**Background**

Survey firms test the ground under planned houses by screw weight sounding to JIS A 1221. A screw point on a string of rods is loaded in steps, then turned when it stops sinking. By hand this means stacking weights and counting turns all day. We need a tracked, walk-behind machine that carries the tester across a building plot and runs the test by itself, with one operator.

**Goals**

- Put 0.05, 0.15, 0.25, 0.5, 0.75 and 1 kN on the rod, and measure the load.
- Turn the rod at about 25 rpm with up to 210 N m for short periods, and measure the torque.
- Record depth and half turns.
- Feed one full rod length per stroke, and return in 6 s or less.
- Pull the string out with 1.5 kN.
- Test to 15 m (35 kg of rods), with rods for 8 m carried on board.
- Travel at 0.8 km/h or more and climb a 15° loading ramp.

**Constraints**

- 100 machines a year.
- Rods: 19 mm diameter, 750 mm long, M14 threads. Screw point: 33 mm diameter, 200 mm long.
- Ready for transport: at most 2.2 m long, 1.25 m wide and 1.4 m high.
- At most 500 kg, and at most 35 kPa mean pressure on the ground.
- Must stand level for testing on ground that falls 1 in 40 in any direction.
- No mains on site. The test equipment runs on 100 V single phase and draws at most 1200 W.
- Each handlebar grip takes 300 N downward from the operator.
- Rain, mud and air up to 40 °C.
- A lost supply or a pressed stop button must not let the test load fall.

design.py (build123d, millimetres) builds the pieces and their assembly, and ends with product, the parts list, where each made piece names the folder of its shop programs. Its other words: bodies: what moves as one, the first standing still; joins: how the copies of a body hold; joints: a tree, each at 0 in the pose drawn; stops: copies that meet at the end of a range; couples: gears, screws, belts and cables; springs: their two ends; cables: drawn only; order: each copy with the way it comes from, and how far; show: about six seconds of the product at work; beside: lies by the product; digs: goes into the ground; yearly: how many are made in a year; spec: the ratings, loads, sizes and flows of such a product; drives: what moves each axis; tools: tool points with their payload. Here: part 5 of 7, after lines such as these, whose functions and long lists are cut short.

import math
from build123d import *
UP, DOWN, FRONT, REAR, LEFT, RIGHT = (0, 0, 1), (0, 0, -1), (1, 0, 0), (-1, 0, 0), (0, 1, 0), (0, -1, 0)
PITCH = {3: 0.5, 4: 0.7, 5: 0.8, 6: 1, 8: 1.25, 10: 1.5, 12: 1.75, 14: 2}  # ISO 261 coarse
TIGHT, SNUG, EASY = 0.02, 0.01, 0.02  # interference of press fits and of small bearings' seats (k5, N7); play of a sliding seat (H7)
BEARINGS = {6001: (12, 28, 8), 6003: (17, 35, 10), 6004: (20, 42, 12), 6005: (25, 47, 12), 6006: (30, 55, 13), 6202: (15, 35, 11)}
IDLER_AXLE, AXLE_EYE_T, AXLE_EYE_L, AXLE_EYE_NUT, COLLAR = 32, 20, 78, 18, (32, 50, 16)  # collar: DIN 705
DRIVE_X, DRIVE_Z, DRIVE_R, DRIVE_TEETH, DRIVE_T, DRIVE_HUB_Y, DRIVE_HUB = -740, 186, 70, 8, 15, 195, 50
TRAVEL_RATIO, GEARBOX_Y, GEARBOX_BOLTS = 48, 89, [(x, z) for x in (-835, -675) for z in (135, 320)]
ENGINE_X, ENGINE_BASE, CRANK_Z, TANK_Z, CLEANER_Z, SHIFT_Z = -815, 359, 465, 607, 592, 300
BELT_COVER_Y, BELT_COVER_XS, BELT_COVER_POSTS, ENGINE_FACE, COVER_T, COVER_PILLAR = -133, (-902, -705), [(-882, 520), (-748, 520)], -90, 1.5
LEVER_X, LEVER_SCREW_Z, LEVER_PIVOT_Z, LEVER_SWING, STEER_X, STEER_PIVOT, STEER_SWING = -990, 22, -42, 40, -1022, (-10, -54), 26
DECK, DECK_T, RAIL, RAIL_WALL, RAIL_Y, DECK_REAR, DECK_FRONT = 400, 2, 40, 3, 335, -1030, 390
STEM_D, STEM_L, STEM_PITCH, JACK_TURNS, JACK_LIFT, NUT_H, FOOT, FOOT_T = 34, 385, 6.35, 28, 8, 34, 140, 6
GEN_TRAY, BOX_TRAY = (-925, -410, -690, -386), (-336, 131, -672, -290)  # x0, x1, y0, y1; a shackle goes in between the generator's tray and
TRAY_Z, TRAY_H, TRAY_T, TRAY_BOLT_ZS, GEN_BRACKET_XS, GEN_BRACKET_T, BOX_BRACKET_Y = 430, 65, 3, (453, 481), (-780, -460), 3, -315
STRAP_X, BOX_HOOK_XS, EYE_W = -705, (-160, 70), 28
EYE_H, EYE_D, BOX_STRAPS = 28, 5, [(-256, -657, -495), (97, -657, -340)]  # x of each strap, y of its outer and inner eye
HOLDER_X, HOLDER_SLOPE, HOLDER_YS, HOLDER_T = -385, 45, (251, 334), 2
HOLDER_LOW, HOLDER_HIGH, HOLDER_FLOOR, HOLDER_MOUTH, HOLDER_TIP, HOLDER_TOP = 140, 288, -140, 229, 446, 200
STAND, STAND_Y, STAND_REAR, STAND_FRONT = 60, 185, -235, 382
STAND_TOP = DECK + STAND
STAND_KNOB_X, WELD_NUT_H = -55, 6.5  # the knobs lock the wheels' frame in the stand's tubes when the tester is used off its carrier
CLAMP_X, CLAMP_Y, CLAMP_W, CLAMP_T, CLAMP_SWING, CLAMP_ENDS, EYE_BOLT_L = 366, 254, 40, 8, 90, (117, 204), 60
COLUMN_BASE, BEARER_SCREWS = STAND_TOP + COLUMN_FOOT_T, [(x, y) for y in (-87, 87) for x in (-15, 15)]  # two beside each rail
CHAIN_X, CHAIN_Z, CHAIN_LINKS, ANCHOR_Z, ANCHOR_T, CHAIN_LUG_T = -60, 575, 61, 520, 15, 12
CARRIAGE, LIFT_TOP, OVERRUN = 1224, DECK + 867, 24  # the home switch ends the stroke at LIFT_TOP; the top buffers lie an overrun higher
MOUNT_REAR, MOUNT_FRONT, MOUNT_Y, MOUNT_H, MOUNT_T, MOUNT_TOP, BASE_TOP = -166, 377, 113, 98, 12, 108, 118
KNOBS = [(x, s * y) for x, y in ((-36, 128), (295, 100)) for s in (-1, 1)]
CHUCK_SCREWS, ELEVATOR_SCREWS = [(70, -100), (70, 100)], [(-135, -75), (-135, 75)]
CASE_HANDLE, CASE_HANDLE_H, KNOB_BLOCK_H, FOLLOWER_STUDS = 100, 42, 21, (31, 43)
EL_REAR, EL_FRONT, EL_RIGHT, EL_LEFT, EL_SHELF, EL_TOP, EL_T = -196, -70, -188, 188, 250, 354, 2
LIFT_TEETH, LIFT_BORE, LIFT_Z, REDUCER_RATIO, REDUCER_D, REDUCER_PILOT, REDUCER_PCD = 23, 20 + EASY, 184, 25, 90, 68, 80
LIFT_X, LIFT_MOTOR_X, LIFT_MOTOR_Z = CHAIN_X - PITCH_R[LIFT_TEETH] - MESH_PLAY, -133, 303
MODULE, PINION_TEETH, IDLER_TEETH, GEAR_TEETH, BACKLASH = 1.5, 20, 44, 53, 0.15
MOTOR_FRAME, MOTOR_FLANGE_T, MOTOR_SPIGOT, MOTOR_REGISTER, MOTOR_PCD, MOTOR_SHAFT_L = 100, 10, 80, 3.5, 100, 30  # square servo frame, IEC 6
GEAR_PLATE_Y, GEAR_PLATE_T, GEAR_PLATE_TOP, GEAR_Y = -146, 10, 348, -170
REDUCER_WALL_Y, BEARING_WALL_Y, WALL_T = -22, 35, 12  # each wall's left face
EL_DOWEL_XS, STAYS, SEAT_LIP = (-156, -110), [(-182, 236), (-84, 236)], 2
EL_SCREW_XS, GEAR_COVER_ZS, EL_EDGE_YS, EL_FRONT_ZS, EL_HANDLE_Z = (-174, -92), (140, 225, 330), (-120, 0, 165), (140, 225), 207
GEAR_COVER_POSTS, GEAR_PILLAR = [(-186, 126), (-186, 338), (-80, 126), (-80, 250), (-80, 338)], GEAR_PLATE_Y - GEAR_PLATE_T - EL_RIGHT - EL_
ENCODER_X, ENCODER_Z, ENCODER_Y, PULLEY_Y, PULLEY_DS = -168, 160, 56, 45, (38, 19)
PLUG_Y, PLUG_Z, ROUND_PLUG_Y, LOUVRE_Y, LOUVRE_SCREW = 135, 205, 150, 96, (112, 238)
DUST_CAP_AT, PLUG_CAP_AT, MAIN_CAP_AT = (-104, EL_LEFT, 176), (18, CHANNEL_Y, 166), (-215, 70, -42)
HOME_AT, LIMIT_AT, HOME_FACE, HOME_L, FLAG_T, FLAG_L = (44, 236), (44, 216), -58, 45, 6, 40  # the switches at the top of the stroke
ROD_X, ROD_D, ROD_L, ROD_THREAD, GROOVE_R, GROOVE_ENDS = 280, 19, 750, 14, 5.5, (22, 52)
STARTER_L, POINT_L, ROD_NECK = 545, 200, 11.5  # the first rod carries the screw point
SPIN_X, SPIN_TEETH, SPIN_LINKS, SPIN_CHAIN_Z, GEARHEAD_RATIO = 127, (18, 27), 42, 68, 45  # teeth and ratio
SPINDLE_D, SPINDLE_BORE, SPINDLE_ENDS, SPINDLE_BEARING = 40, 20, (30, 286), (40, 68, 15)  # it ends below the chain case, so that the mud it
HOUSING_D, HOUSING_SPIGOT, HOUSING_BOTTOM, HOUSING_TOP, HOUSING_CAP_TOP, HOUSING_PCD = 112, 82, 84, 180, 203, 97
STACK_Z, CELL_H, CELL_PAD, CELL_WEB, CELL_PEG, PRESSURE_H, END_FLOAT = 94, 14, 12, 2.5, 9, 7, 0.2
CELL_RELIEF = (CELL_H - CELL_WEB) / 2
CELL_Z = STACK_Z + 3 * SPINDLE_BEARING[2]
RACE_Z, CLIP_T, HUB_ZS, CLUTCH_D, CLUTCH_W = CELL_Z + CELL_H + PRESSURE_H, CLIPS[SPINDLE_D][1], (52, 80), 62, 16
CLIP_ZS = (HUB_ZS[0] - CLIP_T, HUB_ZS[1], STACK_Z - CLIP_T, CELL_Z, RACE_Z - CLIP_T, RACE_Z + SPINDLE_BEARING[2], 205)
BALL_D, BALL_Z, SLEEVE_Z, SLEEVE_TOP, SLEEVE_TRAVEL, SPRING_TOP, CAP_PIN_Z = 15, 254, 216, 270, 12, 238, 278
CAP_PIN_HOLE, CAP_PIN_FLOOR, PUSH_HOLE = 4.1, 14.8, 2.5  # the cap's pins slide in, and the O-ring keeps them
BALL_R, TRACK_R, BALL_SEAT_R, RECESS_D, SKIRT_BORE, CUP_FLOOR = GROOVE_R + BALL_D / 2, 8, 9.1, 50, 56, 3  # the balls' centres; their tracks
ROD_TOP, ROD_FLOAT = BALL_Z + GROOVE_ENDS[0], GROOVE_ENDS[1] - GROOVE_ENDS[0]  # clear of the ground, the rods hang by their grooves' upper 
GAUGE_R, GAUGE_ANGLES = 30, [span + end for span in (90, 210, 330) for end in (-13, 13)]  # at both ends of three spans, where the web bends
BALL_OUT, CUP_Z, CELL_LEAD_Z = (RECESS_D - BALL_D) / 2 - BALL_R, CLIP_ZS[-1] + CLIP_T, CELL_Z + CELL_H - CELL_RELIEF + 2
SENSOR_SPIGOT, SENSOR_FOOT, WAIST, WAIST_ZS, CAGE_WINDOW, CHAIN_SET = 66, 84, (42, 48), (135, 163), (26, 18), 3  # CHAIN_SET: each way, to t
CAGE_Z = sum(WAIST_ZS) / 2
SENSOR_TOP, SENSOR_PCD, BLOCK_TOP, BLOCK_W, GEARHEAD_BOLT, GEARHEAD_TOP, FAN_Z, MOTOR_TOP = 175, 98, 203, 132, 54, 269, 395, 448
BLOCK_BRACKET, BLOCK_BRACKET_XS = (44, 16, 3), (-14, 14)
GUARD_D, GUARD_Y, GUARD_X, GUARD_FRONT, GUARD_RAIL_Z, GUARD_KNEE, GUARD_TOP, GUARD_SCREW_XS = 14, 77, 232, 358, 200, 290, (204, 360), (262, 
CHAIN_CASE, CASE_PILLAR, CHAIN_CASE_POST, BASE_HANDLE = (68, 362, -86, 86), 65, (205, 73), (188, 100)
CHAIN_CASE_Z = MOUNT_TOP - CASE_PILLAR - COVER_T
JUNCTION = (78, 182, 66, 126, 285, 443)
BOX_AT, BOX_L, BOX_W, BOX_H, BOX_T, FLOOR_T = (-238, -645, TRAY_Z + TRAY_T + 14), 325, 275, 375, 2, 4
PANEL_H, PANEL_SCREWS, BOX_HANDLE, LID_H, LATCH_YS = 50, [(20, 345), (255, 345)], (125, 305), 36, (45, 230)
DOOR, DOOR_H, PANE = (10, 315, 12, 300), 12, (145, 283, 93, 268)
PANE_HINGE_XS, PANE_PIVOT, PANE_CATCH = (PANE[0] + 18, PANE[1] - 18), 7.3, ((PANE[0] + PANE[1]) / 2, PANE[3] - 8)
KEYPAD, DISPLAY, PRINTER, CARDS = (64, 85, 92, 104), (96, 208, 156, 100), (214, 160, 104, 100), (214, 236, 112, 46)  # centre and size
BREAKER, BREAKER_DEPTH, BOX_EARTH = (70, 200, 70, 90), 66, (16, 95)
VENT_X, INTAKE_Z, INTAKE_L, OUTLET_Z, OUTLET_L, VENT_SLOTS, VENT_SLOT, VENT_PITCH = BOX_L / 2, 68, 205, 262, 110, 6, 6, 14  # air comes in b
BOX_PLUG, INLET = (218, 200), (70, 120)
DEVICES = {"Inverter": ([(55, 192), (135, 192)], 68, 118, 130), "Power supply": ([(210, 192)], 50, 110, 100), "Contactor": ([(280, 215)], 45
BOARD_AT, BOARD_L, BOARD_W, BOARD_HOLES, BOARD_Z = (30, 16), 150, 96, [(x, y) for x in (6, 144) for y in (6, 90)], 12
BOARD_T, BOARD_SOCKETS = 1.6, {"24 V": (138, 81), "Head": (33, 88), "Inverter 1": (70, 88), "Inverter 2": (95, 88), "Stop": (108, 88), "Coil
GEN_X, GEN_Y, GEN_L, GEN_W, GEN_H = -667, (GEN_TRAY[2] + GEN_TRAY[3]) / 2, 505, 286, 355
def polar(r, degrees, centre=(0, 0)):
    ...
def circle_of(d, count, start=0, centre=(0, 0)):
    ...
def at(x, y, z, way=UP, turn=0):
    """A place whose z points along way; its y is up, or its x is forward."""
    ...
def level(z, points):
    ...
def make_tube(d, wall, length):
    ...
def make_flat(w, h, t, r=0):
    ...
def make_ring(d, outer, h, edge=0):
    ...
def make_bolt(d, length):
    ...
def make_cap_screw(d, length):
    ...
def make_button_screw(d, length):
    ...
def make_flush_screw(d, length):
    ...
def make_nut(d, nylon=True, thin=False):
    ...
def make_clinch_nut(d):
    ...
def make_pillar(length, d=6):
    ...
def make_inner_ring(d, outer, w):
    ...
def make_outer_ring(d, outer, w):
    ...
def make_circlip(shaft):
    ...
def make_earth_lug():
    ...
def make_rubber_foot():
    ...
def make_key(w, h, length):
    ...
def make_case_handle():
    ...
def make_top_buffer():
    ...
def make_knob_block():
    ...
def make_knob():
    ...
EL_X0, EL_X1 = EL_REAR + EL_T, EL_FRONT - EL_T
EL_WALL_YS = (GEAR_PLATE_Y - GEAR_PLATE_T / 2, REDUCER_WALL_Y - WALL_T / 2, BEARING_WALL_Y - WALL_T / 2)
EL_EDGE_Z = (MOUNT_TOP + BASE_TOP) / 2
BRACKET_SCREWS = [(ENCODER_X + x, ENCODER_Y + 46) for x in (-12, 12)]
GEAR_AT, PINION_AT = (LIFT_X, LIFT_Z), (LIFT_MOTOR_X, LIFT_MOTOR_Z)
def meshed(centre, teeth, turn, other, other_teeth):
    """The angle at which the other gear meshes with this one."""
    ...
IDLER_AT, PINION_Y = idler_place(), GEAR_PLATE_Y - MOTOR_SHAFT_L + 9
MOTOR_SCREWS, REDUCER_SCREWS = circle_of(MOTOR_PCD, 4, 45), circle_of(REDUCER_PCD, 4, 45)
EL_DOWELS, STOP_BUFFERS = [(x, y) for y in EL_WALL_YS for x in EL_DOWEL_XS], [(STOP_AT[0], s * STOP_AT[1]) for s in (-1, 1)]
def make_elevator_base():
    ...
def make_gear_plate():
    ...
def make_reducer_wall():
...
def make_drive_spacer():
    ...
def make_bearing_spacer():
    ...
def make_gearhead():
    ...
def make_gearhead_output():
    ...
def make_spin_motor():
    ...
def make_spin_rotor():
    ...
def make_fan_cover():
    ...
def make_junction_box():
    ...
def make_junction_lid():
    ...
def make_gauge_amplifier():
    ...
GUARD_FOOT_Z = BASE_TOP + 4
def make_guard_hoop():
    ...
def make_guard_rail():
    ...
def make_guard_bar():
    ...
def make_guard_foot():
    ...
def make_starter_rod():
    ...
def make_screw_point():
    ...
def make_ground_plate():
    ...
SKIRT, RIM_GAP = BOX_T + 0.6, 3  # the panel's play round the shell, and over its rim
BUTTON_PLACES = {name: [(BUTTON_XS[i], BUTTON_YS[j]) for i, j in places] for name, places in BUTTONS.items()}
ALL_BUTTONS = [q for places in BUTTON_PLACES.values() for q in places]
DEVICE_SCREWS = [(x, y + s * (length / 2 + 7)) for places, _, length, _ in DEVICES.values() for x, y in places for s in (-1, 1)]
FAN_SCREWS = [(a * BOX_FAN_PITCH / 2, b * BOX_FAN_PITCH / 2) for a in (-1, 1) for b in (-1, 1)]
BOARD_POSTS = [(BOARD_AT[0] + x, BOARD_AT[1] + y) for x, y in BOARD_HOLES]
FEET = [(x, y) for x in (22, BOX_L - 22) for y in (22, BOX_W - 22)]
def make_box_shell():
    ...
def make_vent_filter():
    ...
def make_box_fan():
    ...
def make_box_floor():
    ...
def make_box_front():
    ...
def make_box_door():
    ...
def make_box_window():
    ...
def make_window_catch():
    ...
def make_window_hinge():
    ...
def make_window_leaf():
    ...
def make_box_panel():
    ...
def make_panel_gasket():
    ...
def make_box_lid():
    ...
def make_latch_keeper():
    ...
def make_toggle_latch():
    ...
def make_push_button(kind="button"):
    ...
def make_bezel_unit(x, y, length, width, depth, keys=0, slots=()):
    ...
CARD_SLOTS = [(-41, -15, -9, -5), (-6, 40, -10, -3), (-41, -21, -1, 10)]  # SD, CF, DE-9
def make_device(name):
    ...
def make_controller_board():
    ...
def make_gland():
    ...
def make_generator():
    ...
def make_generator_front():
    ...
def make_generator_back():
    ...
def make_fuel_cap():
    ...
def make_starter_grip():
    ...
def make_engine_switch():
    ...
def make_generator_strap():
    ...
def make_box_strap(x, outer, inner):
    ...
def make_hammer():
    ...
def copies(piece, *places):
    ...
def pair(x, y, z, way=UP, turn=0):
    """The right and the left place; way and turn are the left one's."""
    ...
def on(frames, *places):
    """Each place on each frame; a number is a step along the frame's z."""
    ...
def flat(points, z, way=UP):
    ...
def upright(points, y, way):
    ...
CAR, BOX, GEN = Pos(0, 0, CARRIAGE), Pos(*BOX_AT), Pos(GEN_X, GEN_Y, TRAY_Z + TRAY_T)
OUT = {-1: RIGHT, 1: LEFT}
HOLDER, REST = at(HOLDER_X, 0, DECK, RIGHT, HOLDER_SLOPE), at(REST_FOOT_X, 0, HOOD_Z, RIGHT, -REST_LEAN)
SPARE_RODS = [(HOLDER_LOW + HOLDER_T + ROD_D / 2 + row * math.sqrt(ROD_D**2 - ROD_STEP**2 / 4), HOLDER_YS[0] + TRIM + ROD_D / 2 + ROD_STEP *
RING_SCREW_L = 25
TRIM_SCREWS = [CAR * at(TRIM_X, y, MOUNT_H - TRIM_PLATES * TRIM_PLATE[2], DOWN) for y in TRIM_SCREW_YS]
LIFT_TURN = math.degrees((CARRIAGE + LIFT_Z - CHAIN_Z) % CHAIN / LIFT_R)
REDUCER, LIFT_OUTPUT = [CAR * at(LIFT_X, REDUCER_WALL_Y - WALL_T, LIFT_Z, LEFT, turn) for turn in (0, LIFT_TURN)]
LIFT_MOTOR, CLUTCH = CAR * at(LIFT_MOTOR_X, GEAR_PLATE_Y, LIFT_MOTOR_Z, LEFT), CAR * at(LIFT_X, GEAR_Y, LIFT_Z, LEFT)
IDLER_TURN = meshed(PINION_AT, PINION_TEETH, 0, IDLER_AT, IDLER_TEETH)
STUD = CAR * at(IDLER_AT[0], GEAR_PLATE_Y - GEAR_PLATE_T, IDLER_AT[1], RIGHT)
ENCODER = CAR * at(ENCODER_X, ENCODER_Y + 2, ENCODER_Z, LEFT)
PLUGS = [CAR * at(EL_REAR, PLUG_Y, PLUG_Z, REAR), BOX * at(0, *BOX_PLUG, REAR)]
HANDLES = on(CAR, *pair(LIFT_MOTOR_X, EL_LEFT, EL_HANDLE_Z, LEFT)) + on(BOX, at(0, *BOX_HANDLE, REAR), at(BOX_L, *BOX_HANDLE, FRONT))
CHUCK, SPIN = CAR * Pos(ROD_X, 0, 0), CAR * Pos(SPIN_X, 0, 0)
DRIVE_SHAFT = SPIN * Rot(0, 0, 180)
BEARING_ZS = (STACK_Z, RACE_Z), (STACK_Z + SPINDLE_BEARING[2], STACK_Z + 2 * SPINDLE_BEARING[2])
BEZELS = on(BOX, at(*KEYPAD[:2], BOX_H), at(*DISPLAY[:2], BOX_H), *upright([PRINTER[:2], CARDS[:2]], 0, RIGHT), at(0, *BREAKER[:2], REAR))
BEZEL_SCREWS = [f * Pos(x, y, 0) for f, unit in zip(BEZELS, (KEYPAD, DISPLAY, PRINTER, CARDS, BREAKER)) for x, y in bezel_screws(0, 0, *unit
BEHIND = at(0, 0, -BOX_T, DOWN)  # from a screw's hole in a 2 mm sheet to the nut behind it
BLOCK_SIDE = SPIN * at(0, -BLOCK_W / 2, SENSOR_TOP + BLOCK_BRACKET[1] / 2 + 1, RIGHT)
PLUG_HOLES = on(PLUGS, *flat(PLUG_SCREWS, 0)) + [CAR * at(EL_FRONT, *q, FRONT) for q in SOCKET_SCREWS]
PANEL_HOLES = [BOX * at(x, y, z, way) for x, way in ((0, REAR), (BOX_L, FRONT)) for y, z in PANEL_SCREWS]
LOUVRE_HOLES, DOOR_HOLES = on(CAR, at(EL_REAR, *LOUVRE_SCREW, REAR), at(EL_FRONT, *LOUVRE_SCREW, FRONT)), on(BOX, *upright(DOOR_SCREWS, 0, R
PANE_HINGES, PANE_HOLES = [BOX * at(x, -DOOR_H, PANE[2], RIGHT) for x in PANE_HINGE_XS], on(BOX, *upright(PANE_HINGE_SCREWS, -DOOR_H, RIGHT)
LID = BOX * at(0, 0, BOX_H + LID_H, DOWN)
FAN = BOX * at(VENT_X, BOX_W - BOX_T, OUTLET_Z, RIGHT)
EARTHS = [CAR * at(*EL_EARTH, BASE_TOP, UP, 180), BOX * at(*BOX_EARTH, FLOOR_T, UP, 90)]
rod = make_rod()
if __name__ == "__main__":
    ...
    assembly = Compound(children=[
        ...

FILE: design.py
        *copies(make_cap_screw(8, 90), *on(TRIM_SCREWS, 1.6)),  # Trim screw
        *copies(make_knob_block(), *on(CAR, *flat(KNOBS, BASE_TOP))),  # Knob block
        *copies(make_knob(), *on(CAR, *flat(KNOBS, BASE_TOP + KNOB_BLOCK_H)), *pair(STAND_KNOB_X, STAND_Y, STAND_TOP + WELD_NUT_H)),  # Knob
        CAR * at(0, 0, MOUNT_TOP) * make_elevator_base(),  # Elevator base
        CAR * at(0, GEAR_PLATE_Y, 0, RIGHT) * make_gear_plate(),  # Gear plate
        CAR * at(0, REDUCER_WALL_Y, 0, RIGHT) * make_reducer_wall(),  # Reducer wall
        CAR * at(0, BEARING_WALL_Y, 0, RIGHT) * make_bearing_wall(),  # Bearing wall
        *copies(make_cap_screw(5, 20), *[CAR * at(x, EL_WALL_YS[0], MOUNT_TOP, DOWN) for x in EL_SCREW_XS]),  # Gear plate screw
        *copies(make_flush_screw(5, 20), *[CAR * at(x, y, MOUNT_TOP, DOWN) for y in EL_WALL_YS[1:] for x in EL_SCREW_XS], *on(CAR, *upright(STAYS, REDUCER_WALL_Y, LEFT), *upright(STAYS, GEAR_PLATE_Y - GEAR_PLATE_T, RIGHT))),  # Wall screw
        *copies(make_tube(4, 0, 16), *on(CAR, *flat(EL_DOWELS, BASE_TOP - 8))),  # Wall dowel
        *copies(make_wall_stay(), *on(CAR, *upright(STAYS, GEAR_PLATE_Y, LEFT))),  # Wall stay
        *copies(make_top_buffer(), *on(CAR, *flat(STOP_BUFFERS, BASE_TOP))),  # Top buffer
        REDUCER * make_reducer(),  # Reducer
        REDUCER * make_reducer_input(),  # Reducer input
        LIFT_OUTPUT * make_reducer_output(),  # Reducer output
        *copies(make_cap_screw(6, 20), *on(REDUCER, *flat(REDUCER_SCREWS, WALL_T))),  # Reducer screw
        LIFT_OUTPUT * Pos(6.5, 0, 15) * make_key(6, 6, 40),  # Lift key
        CAR * at(LIFT_X, 0, LIFT_Z, LEFT, LIFT_TURN) * make_lift_sprocket(),  # Lift sprocket
        CAR * at(LIFT_X, BEARING_WALL_Y + SEAT_LIP, LIFT_Z, RIGHT) * make_outer_ring(*BEARINGS[6004]),  # Output bearing outer
        CAR * at(LIFT_X, BEARING_WALL_Y + SEAT_LIP, LIFT_Z, RIGHT) * make_inner_ring(*BEARINGS[6004]),  # Output bearing inner
        CAR * at(LIFT_X, PULLEY_Y, LIFT_Z, LEFT) * make_pulley(PULLEY_DS[0], 20 - TIGHT),  # Output pulley
        CAR * at(ENCODER_X, ENCODER_Y, BASE_TOP) * make_encoder_bracket(),  # Encoder bracket
        *copies(make_cap_screw(4, 10), *on(CAR, *flat(BRACKET_SCREWS, BASE_TOP + 2)), *on(BLOCK_SIDE, *[Pos(x, 0, BLOCK_BRACKET[2]) for x in BLOCK_BRACKET_XS])),  # Bracket screw
        ENCODER * make_depth_encoder(),  # Depth encoder
        ENCODER * make_encoder_shaft(),  # Encoder shaft
        *copies(make_button_screw(3, 8), *on(ENCODER, at(-16, 0, -2, DOWN), at(16, 0, -2, DOWN))),  # Encoder screw
        CAR * at(ENCODER_X, PULLEY_Y, ENCODER_Z, LEFT) * make_pulley(PULLEY_DS[1], 6.02, 3),  # Encoder pulley
        CAR * at(ENCODER_X, PULLEY_Y, ENCODER_Z + 8) * make_set_screw(3, 5),  # Pulley screw
        CAR * at(0, PULLEY_Y, 0, RIGHT) * make_encoder_belt(),  # Encoder belt
        CLUTCH * make_clutch_shaft(),  # Clutch shaft
        CLUTCH * Pos(4, 0, 35) * make_key(5, 5, 16),  # Clutch shaft key
        CAR * at(LIFT_X, GEAR_PLATE_Y + SEAT_LIP, LIFT_Z, RIGHT) * make_outer_ring(*BEARINGS[6003]),  # Shaft bearing outer
        CAR * at(LIFT_X, GEAR_PLATE_Y + SEAT_LIP, LIFT_Z, RIGHT) * make_inner_ring(*BEARINGS[6003]),  # Shaft bearing inner
        *copies(make_outer_ring(17, 40, 12), *on(CLUTCH, 0, -12)),  # Lift clutch
        *copies(make_inner_ring(17, 40, 12), *on(CLUTCH, 0, -12)),  # Lift clutch race
        CLUTCH * Pos(0, 0, 12) * make_clutch_washer(),  # Clutch washer
        CLUTCH * Pos(0, 0, -13) * make_circlip(17),  # Clutch circlip
        CAR * at(LIFT_X, GEAR_Y, LIFT_Z, RIGHT, meshed(IDLER_AT, IDLER_TEETH, IDLER_TURN, GEAR_AT, GEAR_TEETH)) * make_lift_gear(),  # Lift gear
        STUD * make_idler_stud(),  # Idler stud
        STUD * make_idler_collar(),  # Idler collar
        *copies(make_outer_ring(*BEARINGS[6001]), *on(STUD, 6, 14)),  # Gear bearing outer
        *copies(make_inner_ring(*BEARINGS[6001]), *on(STUD, 6, 14)),  # Gear bearing inner
        CAR * at(IDLER_AT[0], GEAR_Y, IDLER_AT[1], RIGHT, IDLER_TURN) * make_idler_gear(),  # Idler gear
        LIFT_MOTOR * make_lift_motor(),  # Lift motor
        LIFT_MOTOR * make_lift_rotor(),  # Lift rotor
        LIFT_MOTOR * Pos(0, 0, LIFT_MOTOR_L) * make_lift_brake(),  # Lift brake
        LIFT_MOTOR * Pos(0, 0, LIFT_MOTOR_L + 42) * make_motor_encoder(),  # Lift encoder
        *copies(make_cap_screw(6, 20), *on(LIFT_MOTOR, *flat(MOTOR_SCREWS, MOTOR_FLANGE_T))),  # Motor screw
        LIFT_MOTOR * Pos(4, 0, 2 - MOTOR_SHAFT_L) * make_key(5, 5, 16),  # Pinion key
        CAR * at(LIFT_MOTOR_X, PINION_Y, LIFT_MOTOR_Z, RIGHT) * make_lift_pinion(),  # Lift pinion
        *copies(make_pillar(GEAR_PILLAR, 4), *on(CAR, *upright(GEAR_COVER_POSTS, GEAR_PLATE_Y - GEAR_PLATE_T, RIGHT))),  # Gear pillar
        CAR * at(0, EL_RIGHT, 0, LEFT) * make_gear_cover(),  # Gear cover
        CAR * make_elevator_back(),  # Elevator back
        CAR * Pos(0, 0, EL_SHELF - EL_T) * make_shelf_grommet(),  # Shelf grommet
        CAR * make_elevator_side(),  # Elevator side
        CAR * at(HOME_FACE, *HOME_AT, FRONT) * make_home_switch(),  # Home switch
        CAR * at(HOME_FACE, *LIMIT_AT, FRONT) * make_home_switch(),  # Limit switch
        *copies(make_nut(8, False, True), *[CAR * at(x, *place, way) for x, way in ((EL_FRONT, FRONT), (EL_X1, REAR)) for place in (HOME_AT, LIMIT_AT)]),  # Switch nut
        *copies(make_earth_lug(), *EARTHS),  # Earth lug
        *copies(make_button_screw(4, 6), *on(EARTHS, 0.8)),  # Earth screw
        CAR * at(EL_X1, 0, 0, FRONT) * make_elevator_front(),  # Elevator front
        CAR * make_brake_cover(),  # Brake cover
        CAR * at(0, EL_LEFT + 2.5, 0, RIGHT) * make_louvre_plate(),  # Louvre plate
        *copies(make_button_screw(4, 10), *[CAR * at(EL_REAR, EL_WALL_YS[0], z, REAR) for z in GEAR_COVER_ZS], *[CAR * at(EL_REAR, y, EL_EDGE_Z, REAR) for y in EL_EDGE_YS]),  # Back screw
        *copies(make_button_screw(4, 10), *[CAR * at(EL_FRONT, y, z, FRONT) for y, zs in zip(EL_WALL_YS, (GEAR_COVER_ZS, EL_FRONT_ZS, EL_FRONT_ZS)) for z in zs]),  # Front screw
        *copies(make_button_screw(4, 10), *[CAR * at(x, EL_LEFT, EL_EDGE_Z, LEFT) for x in EL_SCREW_XS], *on(CAR, *upright(GEAR_COVER_POSTS, EL_RIGHT, RIGHT))),  # Side screw
        *copies(make_button_screw(4, 6), *on(LOUVRE_HOLES, 1.5)),  # Brake cover screw
        *copies(make_clinch_nut(4), *on(LOUVRE_HOLES, BEHIND)),  # Brake cover nut
        *copies(make_case_handle(), *HANDLES, *on(CAR, *pair(*BASE_HANDLE, BASE_TOP))),  # Case handle
        *copies(make_button_screw(6, 12), *on(HANDLES, *[at(s * CASE_HANDLE / 2, 0, -2, DOWN) for s in (-1, 1)])),  # Handle screw
        *copies(make_plug_base(), *PLUGS),  # Plug base
        *copies(make_plug_hood(), *PLUGS),  # Plug hood
        *copies(make_button_screw(4, 8), *on(PLUG_HOLES, 4)),  # Plug screw
        *copies(make_clinch_nut(4), *on(PLUG_HOLES, BEHIND)),  # Plug nut
        CAR * at(EL_FRONT, ROUND_PLUG_Y, PLUG_Z, FRONT) * make_round_plug(),  # Round plug
        CAR * at(EL_FRONT, ROUND_PLUG_Y, PLUG_Z, FRONT) * make_round_socket(),  # Round socket
        *copies(make_dust_cap(46), CAR * at(*DUST_CAP_AT, LEFT), CAR * at(*MAIN_CAP_AT, REAR)),  # Socket cap
        CAR * at(*PLUG_CAP_AT, LEFT) * make_dust_cap(36),  # Plug cap
        *copies(make_cap_screw(8, 20), *on(CAR, *flat(ELEVATOR_SCREWS, MOUNT_H, DOWN))),  # Elevator screw
        CAR * at(0, 0, MOUNT_TOP) * make_chuck_base(),  # Chuck base
        CHUCK * Pos(0, 0, HOUSING_BOTTOM) * make_chuck_housing(),  # Chuck housing
        *copies(make_cap_screw(6, 20), *on(CAR, *flat(HOUSING_BOLTS, MOUNT_TOP, DOWN))),  # Housing screw
        CHUCK * make_chuck_shaft(),  # Chuck shaft
        *copies(make_circlip(SPINDLE_D), *on(CHUCK, *CLIP_ZS)),  # Circlip
        *copies(make_outer_ring(*SPINDLE_BEARING), *on(CHUCK, *BEARING_ZS[0])),  # Roller race outer
        *copies(make_inner_ring(*SPINDLE_BEARING), *on(CHUCK, *BEARING_ZS[0])),  # Roller race inner
        *copies(make_outer_ring(*SPINDLE_BEARING), *on(CHUCK, *BEARING_ZS[1])),  # Thrust bearing outer
        *copies(make_inner_ring(*SPINDLE_BEARING), *on(CHUCK, *BEARING_ZS[1])),  # Thrust bearing inner
        CHUCK * Pos(0, 0, CELL_Z) * make_load_cell(),  # Load cell
        *copies(make_cell_gauge(), *on(CHUCK, *[at(*polar(GAUGE_R, a), CELL_Z + CELL_H - CELL_RELIEF, UP, a) for a in GAUGE_ANGLES])),  # Cell gauge
        CHUCK * at(HOUSING_D / 2, 0, CELL_Z + CELL_PEG, FRONT) * make_set_screw(5, 25),  # Cell screw
        CHUCK * Pos(0, 0, CELL_Z + CELL_H) * make_pressure_plate(),  # Pressure plate
        *copies(make_ring(SPINDLE_D, 55.2, 7, 0.5), *on(CHUCK, HOUSING_BOTTOM + 0.5, HOUSING_TOP + 7)),  # Lip seal
        CHUCK * Pos(0, 0, HOUSING_TOP) * make_housing_cap(),  # Housing cap
        *copies(make_cap_screw(6, 25), *on(CHUCK, *flat(circle_of(HOUSING_PCD - 5, 4), HOUSING_CAP_TOP - 7)), *flat(BEARER_SCREWS, STAND_TOP)),  # Cap screw
        CHUCK * Pos(0, 0, CUP_Z) * make_spring_seat(),  # Spring seat
        CHUCK * Pos(0, 0, CUP_Z + CUP_FLOOR) * make_chuck_spring(),  # Chuck spring
        CHUCK * Pos(16.5, 0, SLEEVE_KEY_Z) * make_key(6, 6, SLEEVE_KEY_L),  # Sleeve key
        *copies(make_ball(), *on(CHUCK, *flat(circle_of(2 * BALL_R, 3, 60), BALL_Z))),  # Chuck ball
        CHUCK * Pos(0, 0, SLEEVE_Z) * make_chuck_sleeve(),  # Chuck sleeve
        CHUCK * Pos(0, 0, SLEEVE_TOP) * make_chuck_cap(),  # Chuck cap
        *copies(make_tube(4, 0, 10), *on(CHUCK, *pair(0, CAP_PIN_FLOOR + 0.5, CAP_PIN_Z, LEFT))),  # Cap pin
        CHUCK * Pos(0, 0, CAP_PIN_Z) * make_o_ring(),  # Cap ring
        CHUCK * Pos(15, 0, HUB_KEY_Z) * make_key(10, 8, HUB_KEY_L),  # Sprocket key
        CHUCK * Pos(0, 0, SPIN_CHAIN_Z) * make_chuck_sprocket(),  # Chuck sprocket
        SPIN * Pos(0, 0, BASE_TOP) * make_torque_sensor(),  # Torque sensor
        *copies(make_torque_gauge(), *[SPIN * at(0, 0, CAGE_Z, UP, 45 + 90 * k) for k in range(4)]),  # Torque gauge
        *copies(make_bolt(8, 20), *on(CAR, *flat(SENSOR_BOLTS, MOUNT_TOP - 1.6, DOWN))),  # Sensor screw
        *copies(make_outer_ring(*BEARINGS[6006]), *on(SPIN, BASE_TOP, SENSOR_FOOT)),  # Drive bearing outer
        *copies(make_inner_ring(*BEARINGS[6006]), *on(SPIN, BASE_TOP, SENSOR_FOOT)),  # Drive bearing inner
        SPIN * Pos(0, 0, SENSOR_FOOT + BEARINGS[6006][2]) * make_bearing_spacer(),  # Bearing spacer
        DRIVE_SHAFT * make_drive_shaft(),  # Drive shaft
        DRIVE_SHAFT * Pos(8.5, 0, 205) * make_key(8, 7, 32),  # Drive key
        DRIVE_SHAFT * Pos(0, 0, CLUTCH_Z + CLUTCH_W) * make_drive_spacer(),  # Drive spacer
        DRIVE_SHAFT * Pos(11.9, 0, CLUTCH_Z + 1) * make_key(8, 5, CLUTCH_KEY_L),  # Spin clutch key
        DRIVE_SHAFT * Pos(0, 0, CLUTCH_Z) * make_spin_clutch(),  # Spin clutch
        DRIVE_SHAFT * Pos(0, 0, CLUTCH_Z) * make_spin_clutch_race(),  # Spin clutch race
        DRIVE_SHAFT * Pos(29, 0, CLUTCH_Z + 1) * make_key(6, 4, CLUTCH_W - 2),  # Clutch ring key
        DRIVE_SHAFT * Pos(0, 0, DRIVE_CLIP_Z) * make_circlip(30),  # Drive circlip
        DRIVE_SHAFT * at(0, 0, SPIN_CHAIN_Z, DOWN) * make_motor_sprocket(),  # Motor sprocket
        CAR * Pos(0, 0, SPIN_CHAIN_Z) * make_drive_chain(),  # Drive chain
        *copies(make_pillar(CASE_PILLAR), *on(CAR, *flat(CHAIN_CASE_POSTS, MOUNT_TOP, DOWN))),  # Case pillar
        CAR * Pos(0, 0, CHAIN_CASE_Z) * make_chain_case(),  # Chain case
        *copies(make_button_screw(6, 10), *on(CAR, *flat(CHAIN_CASE_POSTS, CHAIN_CASE_Z, DOWN))),  # Chain case screw
        SPIN * Pos(0, 0, BASE_TOP + 10) * make_sensor_cover(),  # Sensor cover
        *copies(make_grommet(), SPIN * at(0, 60, BASE_TOP + 28, LEFT), CHUCK * at(0, HOUSING_D / 2, CELL_LEAD_Z, LEFT)),  # Sensor grommet
        SPIN * Pos(0, 0, SENSOR_TOP) * make_motor_block(),  # Motor block
        BLOCK_SIDE * make_block_bracket(),  # Block bracket
        *copies(make_cap_screw(8, 30), *on(SPIN, *flat(circle_of(SENSOR_PCD, 4, 45), BLOCK_TOP - 9))),  # Block screw
        SPIN * Pos(0, 0, BLOCK_TOP) * make_gearhead(),  # Gearhead
        DRIVE_SHAFT * Pos(0, 0, BLOCK_TOP) * make_gearhead_output(),  # Gearhead output
        SPIN * Pos(0, 0, GEARHEAD_TOP) * make_spin_motor(),  # Spin motor
        SPIN * Pos(0, 0, GEARHEAD_TOP) * make_spin_rotor(),  # Spin rotor
        SPIN * Pos(0, 0, FAN_Z) * make_motor_encoder(),  # Spin encoder
        SPIN * Pos(0, 0, FAN_Z) * make_fan_cover(),  # Fan cover
        *copies(make_cap_screw(8, 25), *on(SPIN, *flat(GEARHEAD_BOLTS, BLOCK_TOP + 10))),  # Gearhead screw
        CAR * make_junction_box(),  # Junction box
        *copies(make_cap_screw(5, 10), *[SPIN * at(0, JUNCTION[2] + 2, GEARHEAD_TOP + z, LEFT) for z in (45, 105)]),  # Junction screw
        CAR * at(JUNCTION[1] - 22, JUNCTION[2] + 2, 375, LEFT) * make_gauge_amplifier(),  # Gauge amplifier
        CAR * make_junction_lid(),  # Junction lid
        *copies(make_flush_screw(6, 20), *on(CAR, *flat(BASE_HANDLE_SCREWS, MOUNT_TOP, DOWN))),  # Base handle screw
        *copies(make_guard_foot(), *on(CAR, *pair(GUARD_X, GUARD_Y, BASE_TOP))),  # Guard foot
        CAR * at(GUARD_X, 0, GUARD_FOOT_Z) * make_guard_hoop(),  # Guard hoop
        *copies(make_guard_rail(), *on(CAR, *pair(GUARD_FRONT, GUARD_Y, GUARD_FOOT_Z))),  # Guard rail
        CAR * at(GUARD_X + 0.4 * (GUARD_TOP[0] - GUARD_X), GUARD_Y - GUARD_D / 2, GUARD_KNEE + 0.4 * (GUARD_TOP[1] - GUARD_KNEE), RIGHT) * make_guard_bar(),  # Guard bar
        *copies(make_bolt(6, 12), *on(CAR, *flat(GUARD_SCREWS, GUARD_FOOT_Z))),  # Guard bolt
        *copies(make_ring(8.4, 16, 1.6), *on(CAR, *flat(CHUCK_SCREWS, BASE_TOP), *flat(SENSOR_BOLTS, MOUNT_TOP, DOWN))),  # Chuck unit washer
        *copies(make_cap_screw(8, 20), *on(CAR, *flat(CHUCK_SCREWS, BASE_TOP + 1.6))),  # Chuck unit screw
        *copies(rod, *[CHUCK * at(0, 0, ROD_TOP - k * ROD_L, UP, 60) for k in (1, 0)]),  # Rod
        CHUCK * at(0, 0, ROD_TOP - ROD_L - STARTER_L, UP, 60) * make_starter_rod(),  # Starter rod
        CHUCK * Pos(0, 0, ROD_TOP - ROD_L - STARTER_L - POINT_L) * make_screw_point(),  # Screw point
        at(ROD_X, 0, 0) * make_ground_plate(),  # Ground plate
        *copies(rod, *[HOLDER * at(HOLDER_FLOOR + HOLDER_T + 1.5 * (v == SPARE_RODS[0][0]), v, -y, FRONT) for v, y in SPARE_RODS]),  # Spare rod
        BOX * make_box_shell(),  # Box shell
        BOX * at(VENT_X, BOX_W - BOX_T, INTAKE_Z, RIGHT) * make_vent_filter(),  # Vent filter
        FAN * make_box_fan(),  # Box fan
        BOX * make_box_floor(),  # Box floor
        BOX * at(0, BOX_T, 0, RIGHT) * make_box_front(),  # Box front
        *copies(make_rubber_foot(), *on(BOX, *flat(FEET, 0))),  # Box foot
        *copies(make_tube(4.2, 0.6, BOARD_Z), *on(BOX, *flat(BOARD_POSTS, 0))),  # Board post
        BOX * Pos(*BOARD_AT, BOARD_Z) * make_controller_board(),  # Controller board
        *copies(make_button_screw(3, 8), *on(BOX, *flat(BOARD_POSTS, BOARD_Z + BOARD_T))),  # Board screw
        *copies(make_device("Inverter"), *on(BOX, *flat(DEVICES["Inverter"][0], FLOOR_T))),  # Inverter
        *copies(make_device("Power supply"), *on(BOX, *flat(DEVICES["Power supply"][0], FLOOR_T))),  # Power supply
        *copies(make_device("Contactor"), *on(BOX, *flat(DEVICES["Contactor"][0], FLOOR_T))),  # Contactor
        *copies(make_device("Braking resistor"), *on(BOX, *flat(DEVICES["Braking resistor"][0], FLOOR_T))),  # Braking resistor
        *copies(make_button_screw(4, 8), *on(BOX, *flat(DEVICE_SCREWS, FLOOR_T + 3)), *on(FAN, *flat(FAN_SCREWS, -BOX_T, DOWN))),  # Device screw
        BOX * at(0, *INLET, REAR) * make_gland(),  # Inlet gland
        BOX * at(BOX_T, *INLET, FRONT) * make_ring(16, 22, 5, 0.5),  # Gland nut
        BEZELS[0] * make_bezel_unit(*KEYPAD, 12, 4),  # Keypad
        BEZELS[1] * make_bezel_unit(*DISPLAY, 28),  # Display
        BEZELS[2] * make_bezel_unit(*PRINTER, 66),  # Printer
        BEZELS[3] * make_bezel_unit(*CARDS, 50, slots=CARD_SLOTS),  # Card reader
        BEZELS[4] * make_bezel_unit(*BREAKER, BREAKER_DEPTH, 1),  # Breaker
        *copies(make_button_screw(3, 8), *on(BEZEL_SCREWS, 3)),  # Bezel screw
        *copies(make_clinch_nut(3), *on(BEZEL_SCREWS, BEHIND)),  # Bezel nut
        BOX * at(0, -DOOR_H, 0, LEFT) * make_box_door(),  # Box door
        *copies(make_ring(4.3, 8, DOOR_H - BOX_T), *DOOR_HOLES),  # Door spacer

        *copies(make_button_screw(4, 16), *on(DOOR_HOLES, DOOR_H)),  # Door screw
        *copies(make_clinch_nut(4), *on(DOOR_HOLES + PANE_HOLES[2:], BEHIND)),  # Door nut
        BOX * at(0, -DOOR_H, 0, RIGHT) * make_box_window(),  # Box window
        BOX * at(PANE_CATCH[0], -DOOR_H, PANE_CATCH[1], RIGHT) * make_window_catch(),  # Window catch
        *copies(make_window_hinge(), *PANE_HINGES),  # Window hinge
        *copies(make_window_leaf(), *PANE_HINGES),  # Window leaf
        *copies(make_button_screw(4, 10), *on(PANE_HOLES, 5)),  # Window screw
        *copies(make_nut(4, False), *on(PANE_HOLES[:2], at(0, 0, 0, DOWN))),  # Window nut
        BOX * at(0, 0, BOX_H, DOWN) * make_box_panel(),  # Box panel
        BOX * Pos(0, 0, BOX_H - BOX_T) * make_panel_gasket(),  # Panel gasket
        *copies(make_button_screw(4, 8), *on(PANEL_HOLES, SKIRT)),  # Panel screw
        *copies(make_clinch_nut(4), *on(PANEL_HOLES, BEHIND)),  # Panel nut
        *copies(make_toggle_latch(), *on(BOX, *[at(x, y, 340, way) for x, way in ((-SKIRT, REAR), (BOX_L + SKIRT, FRONT)) for y in LATCH_YS])),  # Lid latch
        LID * make_box_lid(),  # Box lid
        *copies(make_latch_keeper(), *on(LID, *[at(x, -y, LID_H - 12, way, 180) for x, way in ((BOX_T, REAR), (BOX_L - BOX_T, FRONT)) for y in LATCH_YS])),  # Latch keeper
        *copies(make_push_button(), *on(BOX, *flat(BUTTON_PLACES["Red button"], BOX_H))),  # Red button
        *copies(make_push_button(), *on(BOX, *flat(BUTTON_PLACES["Yellow button"], BOX_H))),  # Yellow button
        *copies(make_push_button(), *on(BOX, *flat(BUTTON_PLACES["Green button"], BOX_H))),  # Green button
        *copies(make_push_button("stop"), *on(BOX, *flat(BUTTON_PLACES["Stop button"], BOX_H))),  # Stop button
        *copies(make_push_button("selector"), *on(BOX, *flat(BUTTON_PLACES["Selector"], BOX_H))),  # Selector
        *copies(make_push_button("lamp"), *on(BOX, *flat(BUTTON_PLACES["Pilot lamp"], BOX_H))),  # Pilot lamp
        *copies(make_ring(22, 30, 6, 0.5), *on(BOX, *flat(ALL_BUTTONS, BOX_H - BOX_T, DOWN))),  # Button nut
        GEN * make_generator(),  # Generator
        GEN * make_generator_front(),  # Generator front
        GEN * make_generator_back(),  # Generator back
        GEN * Pos(141, 0, GEN_H) * make_fuel_cap(),  # Fuel cap
        GEN * at(112, 33 - GEN_W / 2 + 1, 181, RIGHT) * make_starter_grip(),  # Starter grip
        GEN * at(132, 11 - GEN_W / 2, 85, RIGHT) * make_engine_switch(),  # Engine switch
        GEN * Pos(STRAP_X - GEN_X, 0, 0) * make_generator_strap(),  # Generator strap
        at(BOX_STRAPS[0][0], 0, 0, FRONT) * make_box_strap(*BOX_STRAPS[0]),  # Rear strap
        at(BOX_STRAPS[1][0], 0, 0, FRONT) * make_box_strap(*BOX_STRAPS[1]),  # Front strap
        at(240, -268, DECK) * make_hammer(),  # Hammer
        at(BOX_TRAY[1] - 16.5, BOX_TRAY[2] + 175, TRAY_Z + TRAY_T + 130, FRONT) * make_flat(330, 260, 10, 22),  # Site board
    ])


# ---------------------------------------------------------------- the product
COUNTS = {
    2: "Socket cap, Pilot lamp, Chassis beam, Beam cap, Front post, Rear post, Deck bearer, Gearbox plate, Gearbox axle, Cover pillar, Belt cover screw, Axle key, Pulley key, Rest bolt, Sprocket hub, Track sprocket, "
       "Bogie tube, Tension bolt, Idler hub, Track, Mudguard, Handlebar foot, Handlebar, Clutch lever, Grip, Rest post, Rest pad, Side rail, Inner rail, Front arm, Front tie, Rack hoop, "
       "Tilt lug, Generator bracket, Box bracket, Holder side, Pocket side, Long trim, Clamp, Clamp bolt, Clamp nut, Eye bolt, Stand tube, Tilt bush, Stand bar, Buffer, Tilt bolt, "
       "Tilt nut, Guide rail, Mount side, Guide channel, Lower block, Upper block, Side weight, Gear plate screw, Encoder screw, Lift clutch, Gear bearing outer, Gear bearing inner, "
       "Brake cover screw, Plug base, Plug hood, Elevator screw, Roller race outer, Roller race inner, Thrust bearing outer, Thrust bearing inner, Lip seal, Cap pin, Case pillar, Chain case screw, "
       "Junction screw, Guard foot, Guard rail, Chuck unit screw, Inverter, Window hinge, Red button, Yellow button, Rod, Earth lug, Earth screw, Brake cover nut, "
       "Window leaf, Window nut, Axle eye, Grease nipple, Bogie washer, Bogie bolt, Axle collar, Collar screw, Lever clamp, Clutch bracket, Top stop, Top buffer, "
       "Trim washer, Trim screw, Wall stay, Lift clutch race, Drive bearing outer, Drive bearing inner, Sensor grommet",
    3: "Chuck ball, Jockey bolt, Lock nut",
    4: "Bracket screw, Switch nut, Lever screw, Tray arm, Tail plate, Engine bolt, Bogie plate, Idler disc, Idler rim, Idler bearing outer, Idler bearing inner, Handlebar bolt, Handlebar nut, "
       "Cross tube, Lifting plate, Ring post, Stem ring, Ring boss, Deck bolt, Deck nut, Jack tube, Jack bolt, Jack lock nut, Jack pin, Jack base, Jack nut, Generator tray bolt, "
       "Generator tray nut, Box tray bolt, Box tray nut, Column bolt, Slide pad, Lower follower, Upper follower, Lower follower nut, Upper follower nut, Knob block, Reducer screw, Motor screw, "
       "Housing screw, Sensor screw, Block screw, Gearhead screw, Base handle screw, Guard bolt, Box foot, Board post, Board screw, Door spacer, Door screw, Panel screw, Green button, "
       "Panel nut, Window screw, End washer, End bolt, Bogie bush, Ring screw, Trim plate, Torque gauge, Lid latch, Latch keeper",
    5: "Gear pillar, Lashing loop",
    6: "Cell gauge, Chuck unit washer, Roller, Roller axle, Roller washer, Roller nut, Weight handle, Weight screw, Back screw, Case handle, Roller sleeve, Wall dowel, Tie cap, Knob, Door nut",
    7: "Side screw, Hood bolt, Hood nut, Front screw, Circlip",
    8: "Cap screw, Weld nut, Wall screw, Strap eye, Gearbox bolt, Jack ear, Handle screw",
    10: "Deck sleeve",
    11: "Spare rod",
    12: "Button nut, Plug screw, Plug nut, Roller bearing outer, Roller bearing inner, Roller spacer",
    14: "Device screw",
    18: "Jack lug",
    20: "Bezel screw, Bezel nut",
}
COUNT = {name: count for count, names in COUNTS.items() for name in names.split(", ")}


def every(names, part=None):
    """All copies of the pieces named; part (k, n) takes the k-th of n equal shares of each."""
    found = []
    for name in names.split(", "):
        own = [name] if name.rpartition("-")[2].isdigit() else [f"{name}-{k + 1}" for k in range(COUNT.get(name, 1))]
        share = len(own) // part[1] if part else len(own)
        found += own[part[0] * share:(part[0] + 1) * share] if part else own
    return found


def some(name, first, last):
    return ", ".join(f"{name}-{k}" for k in range(first, last + 1))


def join(kind, *pairs):
    """Joins for each "A + B": the copies of A are shared out among those of B."""
    found = []
    for a, b in (map(every, text.split(" + ")) for text in pairs):
        n = max(len(a), len(b))
        found += [[a[k * len(a) // n], b[k * len(b) // n], kind] for k in range(n)]
    return found


def put(names, way=None, travel=0, part=None, **more):
    return {"put": every(names, part) if names[0] != "@" else [names], **({"from": list(way), "travel": travel} if way else {}), **more}


def outward(names, travel, sign=1):
    """Two steps: the right copies from the right, the left ones from the left."""
    return [put(names, (0, s * sign, 0), travel, (k, 2)) for k, s in enumerate((-1, 1))]


def group(name, steps, way=None, travel=0, **more):
    return [{"group": name, "steps": steps}, put("@" + name, way, travel, **more)]


def made(material, finish, names):
    return {name: {"folder": name.lower().replace(" ", "_"), "material": material, "finish": finish} for name in names.split(", ")}


def bought(names, what, finish=None, grams=None, **more):
    return {name: {"bought": what, **({"finish": finish} if finish else {}), **({"grams": grams} if grams else {}), **more} for name in names.split(", ")}


def threads(d, length, way, starts, male=False, pitch=None):
    return [{"male": male, "d": d, "pitch": pitch or PITCH[d], "from": list(s), "to": [a + length * b for a, b in zip(s, way)]} for s in starts]


def hinge(name, base, moves, place, axis, **more):
    return {"name": name, "type": "hinge", "on": base, "moves": moves, "at": list(place), "axis": list(axis), **more}


def hand_screw(name, base, place, axis, d, turns):
    """A wing screw or eye bolt that is its own body; it comes out after its last turn."""
    return {"name": name, "type": "screw", "on": base, "moves": name, "at": list(place), "axis": list(axis), "pitch": PITCH[d], "range": [360 * n for n in turns], "comes_out": True}


def cable(d, finish, *runs):
    """runs: a body, then its points, each with the way that the cable runs there."""
    through, body = [], None
    for item in runs:
        if isinstance(item, str):
            body = item
        else:
            lifted = (0, 0, CARRIAGE) if body == "carriage" else BOX_AT if body == "box" else (0, 0, 0)
            through.append(["frame" if body == "box" else body, [a + b for a, b in zip(item[0], lifted)], list(item[1])])
    return {"d": d, "finish": finish, "through": through}


S235, S355, DC01, C45, ALLOY, CASE, FREE, ALU = "mild steel S235", "structural steel S355", "steel DC01", "steel C45", "alloy steel 42CrMo4", "case-hardening steel 16MnCr5", "free-cutting steel 11SMnPb30", "aluminium 6061-T6"
ORANGE, WHITE, BLACK, RED, GREEN, BLUE = "#f58a1c paint", "#ebe8dd paint", "#1d1f22 paint", "#c01c24 paint", "#169a5c paint", "#1c2c58 paint"
ZINC, GREY, RUBBER, PLASTIC = "zinc steel", "#a4a9ad paint", "black rubber", "black plastic"
ENGINE, GEARBOX = "four-stroke petrol motor, Honda GP160 engine, 3.6 kW", "crawler gearbox 48:1 with main clutch, reverse, steering clutches and brake"
GEARMOTOR = "geared induction motor 200 V 400 W with 45:1 hollow-shaft gearbox and encoder"
BRAKE_MOTOR, PLANETARY = "permanent-magnet servo motor 200 V 550 W, 3 N m, 100 mm square frame, flange FF100, with 24 V brake and encoder", "planetary reducer 90 mm, 25:1, 160 N m, peak 255 N m"
CONNECTOR = "industrial connector 10B, socket and latching plug, 42 poles and earth, 250 V 10 A"
DEPTH_ENCODER, WINDOW_HINGE = "rotary encoder 40 mm, 1000 pulses, 5 V, open collector", "plastic hinge 22 x 34"
DRIVE_LEVER, STEER_LEVER = "drive clutch lever with cross bar and two clamps", "steering clutch lever with clamp for 25.4 bar"
THROTTLE_UNIT, COLLAR_THREAD = "throttle lever with friction pivot and engine stop contact", threads(5, 7, LEFT, [(0, -8, LEVER_SCREW_Z)])
GENERATOR, JACK = "inverter generator Honda EU16i, 100 V 1600 W", "scaffold jack base 34 x 385 with handle nut"

pieces = {
    **made(S235, BLACK, "Chassis beam, Beam cap, Handlebar beam, Jockey arm, Tail tube, Tail plate, Front post, Rear post, Deck bearer, Gearbox plate, Engine plate, Bumper, Idler hub, Idler disc, Idler rim"),
    **made(S355, BLACK, "Bogie shaft"),
    **made(S235, ZINC, "Axle eye"),
    **made(S235, RED, "Sprocket hub, Track sprocket, Bogie tube, Bogie plate"),
    **made("cast iron", BLACK, "Roller"),
    **made(DC01, "#34383d paint", "Belt cover, Belt shield"),
    **made(C45, ZINC, "Roller axle, Idler axle"),
    **made(FREE, ZINC, "Roller spacer, Roller sleeve, Idler collar, Drive spacer, Bearing spacer, Wall stay"),
    **made(S235, GREEN, "Mudguard, Handlebar foot, Dash, Lever plate"),
    **made(S355, GREEN, "Handlebar, Cross bar"),
    **made(S235, WHITE, "Hood, Rest foot, Rest post, Rest bar, Rest latch, Wire guard, Guard wire, Cross tube, Inner rail, Front arm, Front tie, Tie cap, Deck sheet, Jack lug, Lifting plate, Ring post, Stem ring, "
                        "Ring boss, Lashing loop, Rack hoop, Tilt lug, Generator bracket, Box bracket, Holder side, Holder trough, Holder back, Holder front, Pocket side, Pocket floor, Engine shield, "
                        "Jack tube, Jack ear, Clamp, Generator tray, Box tray, Strap eye, Deck sleeve, Tray arm"),
    **made(S235, ORANGE, "Stand tube, Tilt bush, Stand bearer, Stand bar, Rod guide, Column, Column foot, Column cap, Mast handle, Chain anchor, Chain lug, Chain backing, Mount side, Mount back, Mount front, Mount top, Guide channel, "
                         "Guide cap, Lower block, Upper block, Side weight, Front weight, Elevator base, Chuck base, Home flag, Top stop, Trim plate"),
    **made(S355, WHITE, "Side rail"),
    **made(S355, "steel", "Guide rail"),
    **made("brass C360", "brass", "Spring seat"),
    **made("acetal (POM)", "white plastic", "Slide pad"),
    **made("stainless steel 304", "stainless steel", "Weight handle"),
    **made(ALU, "aluminium", "Knob block, Gear plate, Reducer wall, Bearing wall, Housing cap, Sensor cover, Motor block, Block bracket"),
    **made(DC01, ORANGE, "Gear cover, Elevator back, Elevator side, Elevator front, Brake cover, Louvre plate, Chain case, Box shell, Box floor, Box front, Box door, Box panel, Box lid"),
    **made(DC01, ZINC, "Encoder bracket, Clutch washer"),
    **made(ALLOY, "blackened steel", "Lift sprocket, Chuck sprocket, Motor sprocket, Idler stud, Pressure plate, Load cell, Torque sensor, Clutch shaft, Drive shaft"),
    **made(CASE, "blackened steel", "Lift pinion, Idler gear, Lift gear, Chuck shaft, Chuck sleeve"),
    **made(C45, "blackened steel", "Chuck housing"),
    **made(C45, ZINC, "Chuck cap, Ground plate"),
    **made("spring steel", "blackened steel", "Chuck spring"),
    **made(S235, BLUE, "Guard foot, Guard hoop, Guard rail, Guard bar"),
    **made(ALLOY, "blackened steel", "Rod, Starter rod"),
    "Spare rod": {"folder": "rod", "material": ALLOY, "finish": "blackened steel"},
    **made("acrylic", "#4a2622 plastic", "Box window"),
    **made("FR4", "green plastic", "Controller board"),
    **bought("Engine", ENGINE, "aluminium", 10500, threads=threads(6, 10, LEFT, [(x - ENGINE_X, ENGINE_FACE, z - CRANK_Z) for x, z in BELT_COVER_POSTS])),
    **bought("Crankshaft", ENGINE, "steel", 950), **bought("Recoil starter", ENGINE, BLACK, 700), **bought("Fuel tank", ENGINE, WHITE, 3200), **bought("Air cleaner", ENGINE, PLASTIC, 1400),
    **bought("Gearbox", GEARBOX, "#55585c paint", 9000, threads=[t for s in (-1, 1) for t in threads(8, 18, OUT[-s], [(x - DRIVE_X, s * GEARBOX_Y, z - DRIVE_Z) for x, z in GEARBOX_BOLTS])]
             + threads(12, 28, FRONT, [(-124, 0, SHIFT_Z - DRIVE_Z)])),
    **bought("Gearbox axle", GEARBOX, "steel", 2100, threads=threads(10, 22, DOWN, [(0, 0, DRIVE_HUB_Y + DRIVE_HUB - 0.2)])), **bought("Gearbox input", GEARBOX, "steel", 2600),
    **bought("Engine pulley", "V pulley A 70, bore 20 with keyway", "blackened steel", 480), **bought("Input pulley", "V pulley A 150, bore 17 with keyway", "blackened steel", 1300),
    **bought("Shift lever", "gear shift lever with gate", BLACK, 700, threads=threads(12, 26, REAR, [(22, 0, 0)], True)),
    **bought("Vee belt", "wrapped V-belt A-28, for a back idler", RUBBER, 85, material="rubber"),
    **bought("Jockey hub, Jockey wheel", "flat idler pulley 50 x 14 on a sealed ball bearing, bore 8", ZINC, 90),
    **bought("Bogie bush", "wrapped bronze bush 30 x 34 x 30 with grease pockets", "brass", material="phosphor bronze"),
    **bought("Grease nipple", "grease nipple DIN 71412 A M6", ZINC, 3, threads=threads(6, 5, DOWN, [(0, 0, 0)], True)),
    **bought("Axle collar", "shaft collar DIN 705 A32", ZINC, material=FREE, threads=threads(8, 9, REAR, [(COLLAR[1] / 2, 0, COLLAR[2] / 2)])),
    **bought("Weld nut", "weld nut DIN 929 M8", "steel", material=S235, threads=threads(8, WELD_NUT_H, UP, [(0, 0, 0)])),
    **{name: {"bought": f"wing screw DIN 316 M{d} x {length}", "finish": ZINC, "material": C45, "threads": threads(d, length, DOWN, [(0, 0, 0)], True)} for name, d, length in (("Ring screw", 10, RING_SCREW_L), ("Latch screw", 6, 16))},
    **bought("Track", "rubber crawler track 160 x 60 x 38", "#2e2f2f rubber", 11000, material="rubber"),
    **bought("Cover pillar, Case pillar", "hexagon pillar M6, male and female", ZINC), **bought("Gear pillar", "hexagon pillar M4, male and female", ZINC),
    **bought("Drive lever", DRIVE_LEVER, ZINC, 600), **bought("Lever clamp", DRIVE_LEVER, ZINC, 110, threads=COLLAR_THREAD), **bought("Drive lever knob", "push-on lever knob 22 x 55", "#e8541e plastic", 25),
    **bought("Clutch bracket", STEER_LEVER, BLACK, 140, threads=COLLAR_THREAD), **bought("Clutch lever", STEER_LEVER, BLACK, 80),
    **bought("Throttle base", THROTTLE_UNIT, PLASTIC, 40, threads=threads(8, 14, DOWN, [(0, 0, 0)], True)), **bought("Throttle lever", THROTTLE_UNIT, PLASTIC, 15),
    **bought("Grip", "handlebar grip 25.4 x 115", RUBBER, 60, material="rubber"),
    **bought("Rest pad", "rubber bumper ring 70 x 34", RUBBER, 130, material="rubber"),
    **bought("Long trim, Short trim", "clip-on edge trim for 2 mm sheet", RUBBER, material="rubber"),
    **bought("Jack base", JACK, ZINC, 2000, threads=threads(STEM_D, STEM_L - 20, DOWN, [(0, 0, STEM_L)], True, STEM_PITCH)), **bought("Jack nut", JACK, ZINC, 380, threads=threads(STEM_D, NUT_H, UP, [(0, 0, 0)], False, STEM_PITCH)),
    **bought("Jack pin", "ball lock pin 12 x 25", "stainless steel", 55),
    **bought("Eye bolt", "long eye bolt JIS B 1168 M8 x 60", ZINC, threads=threads(8, EYE_BOLT_L, DOWN, [(0, 0, 0)], True)),
    **bought("Buffer", "rubber buffer 30 x 20 with M6 stud", RUBBER, 25, material="rubber", threads=threads(6, 6, DOWN, [(0, 0, 0)], True)),
    **bought("Top buffer", "rubber buffer 15 x 15 with M4 stud", RUBBER, 6, material="rubber", threads=threads(4, 10, DOWN, [(0, 0, 0)], True)),
    **bought("Weight screw", "shoulder screw ISO 7379 10 x 20, M8", "blackened steel", material=ALLOY, threads=threads(8, 13, DOWN, [(0, 0, 0)], True)),
    **bought("Lift chain", f"roller chain ISO 606 10A, {CHAIN_LINKS} links, with an M10 anchor bolt and a connecting link", "blackened steel", 1030, threads=threads(10, 45, LEFT, [(0, ANCHOR_Z - 22 - CHAIN_Z, 0)], True)),
    **bought("Drive chain", "roller chain ISO 606 10A, 42 links", "blackened steel", 680),
    **bought("Lower follower", "eccentric cam follower 26 x 12, stud M10 x 31, hexagon socket at both ends", "steel", 65, threads=threads(10, 15, DOWN, [(0, 0, FOLLOWER_STUDS[0])], True)),
    **bought("Upper follower", "eccentric cam follower 26 x 12, stud M10 x 43, hexagon socket at both ends", "steel", 70, threads=threads(10, 15, DOWN, [(0, 0, FOLLOWER_STUDS[1])], True)),
    **bought("Knob", "knurled knob screw M8 x 40", "#e0b050 plastic", 35, threads=threads(8, 40, DOWN, [(0, 0, 0)], True)),
    **bought("Reducer", PLANETARY, "blackened steel", 2400, threads=threads(6, 12, DOWN, level(0, REDUCER_SCREWS))), **bought("Reducer input", PLANETARY, "steel", 500), **bought("Reducer output", PLANETARY, "steel", 900),
    **bought("Lift motor", BRAKE_MOTOR, GREY, 5400),
    **bought("Lift rotor", BRAKE_MOTOR, "steel", 2300), **bought("Lift brake", BRAKE_MOTOR, "blackened steel", 1100), **bought("Lift encoder", BRAKE_MOTOR, PLASTIC, 120),
    **bought("Lift clutch", "one-way bearing CSK17", "steel", 55), **bought("Lift clutch race", "one-way bearing CSK17", "steel", 15), **bought("Spin clutch, Spin clutch race", "one-way bearing CSK30PP, with a keyway in each ring", "steel", 100),
    **bought("Cell gauge", "foil strain gauge, two parallel 1.5 mm grids of 120 ohm, with solder tabs and a silicone coat", "#b8862c plastic", 0.2), **bought("Torque gauge", "foil shear strain gauge, two grids of 350 ohm at +45 and -45 degrees, with solder tabs and a silicone coat", "#b8862c plastic", 0.2),
    **bought("Output pulley", "timing pulley 2 mm, 60 teeth", "aluminium"), **bought("Encoder pulley", "timing pulley 2 mm, 30 teeth", "aluminium", threads=threads(3, 6.5, RIGHT, [(0, -3, 0)])),
    **bought("Encoder belt", "timing belt 2 mm x 6", RUBBER, material="rubber"),
    **bought("Depth encoder", DEPTH_ENCODER, PLASTIC, 90, threads=threads(3, 8, UP, [(-16, 0, 0), (16, 0, 0)])), **bought("Encoder shaft", DEPTH_ENCODER, "steel", 15),
    **bought("Home switch", "inductive proximity sensor M8 x 1, range 4 mm, 24 V, open collector", "chrome", 20, threads=threads(8, HOME_L, DOWN, [(0, 0, 0)], True, 1)),
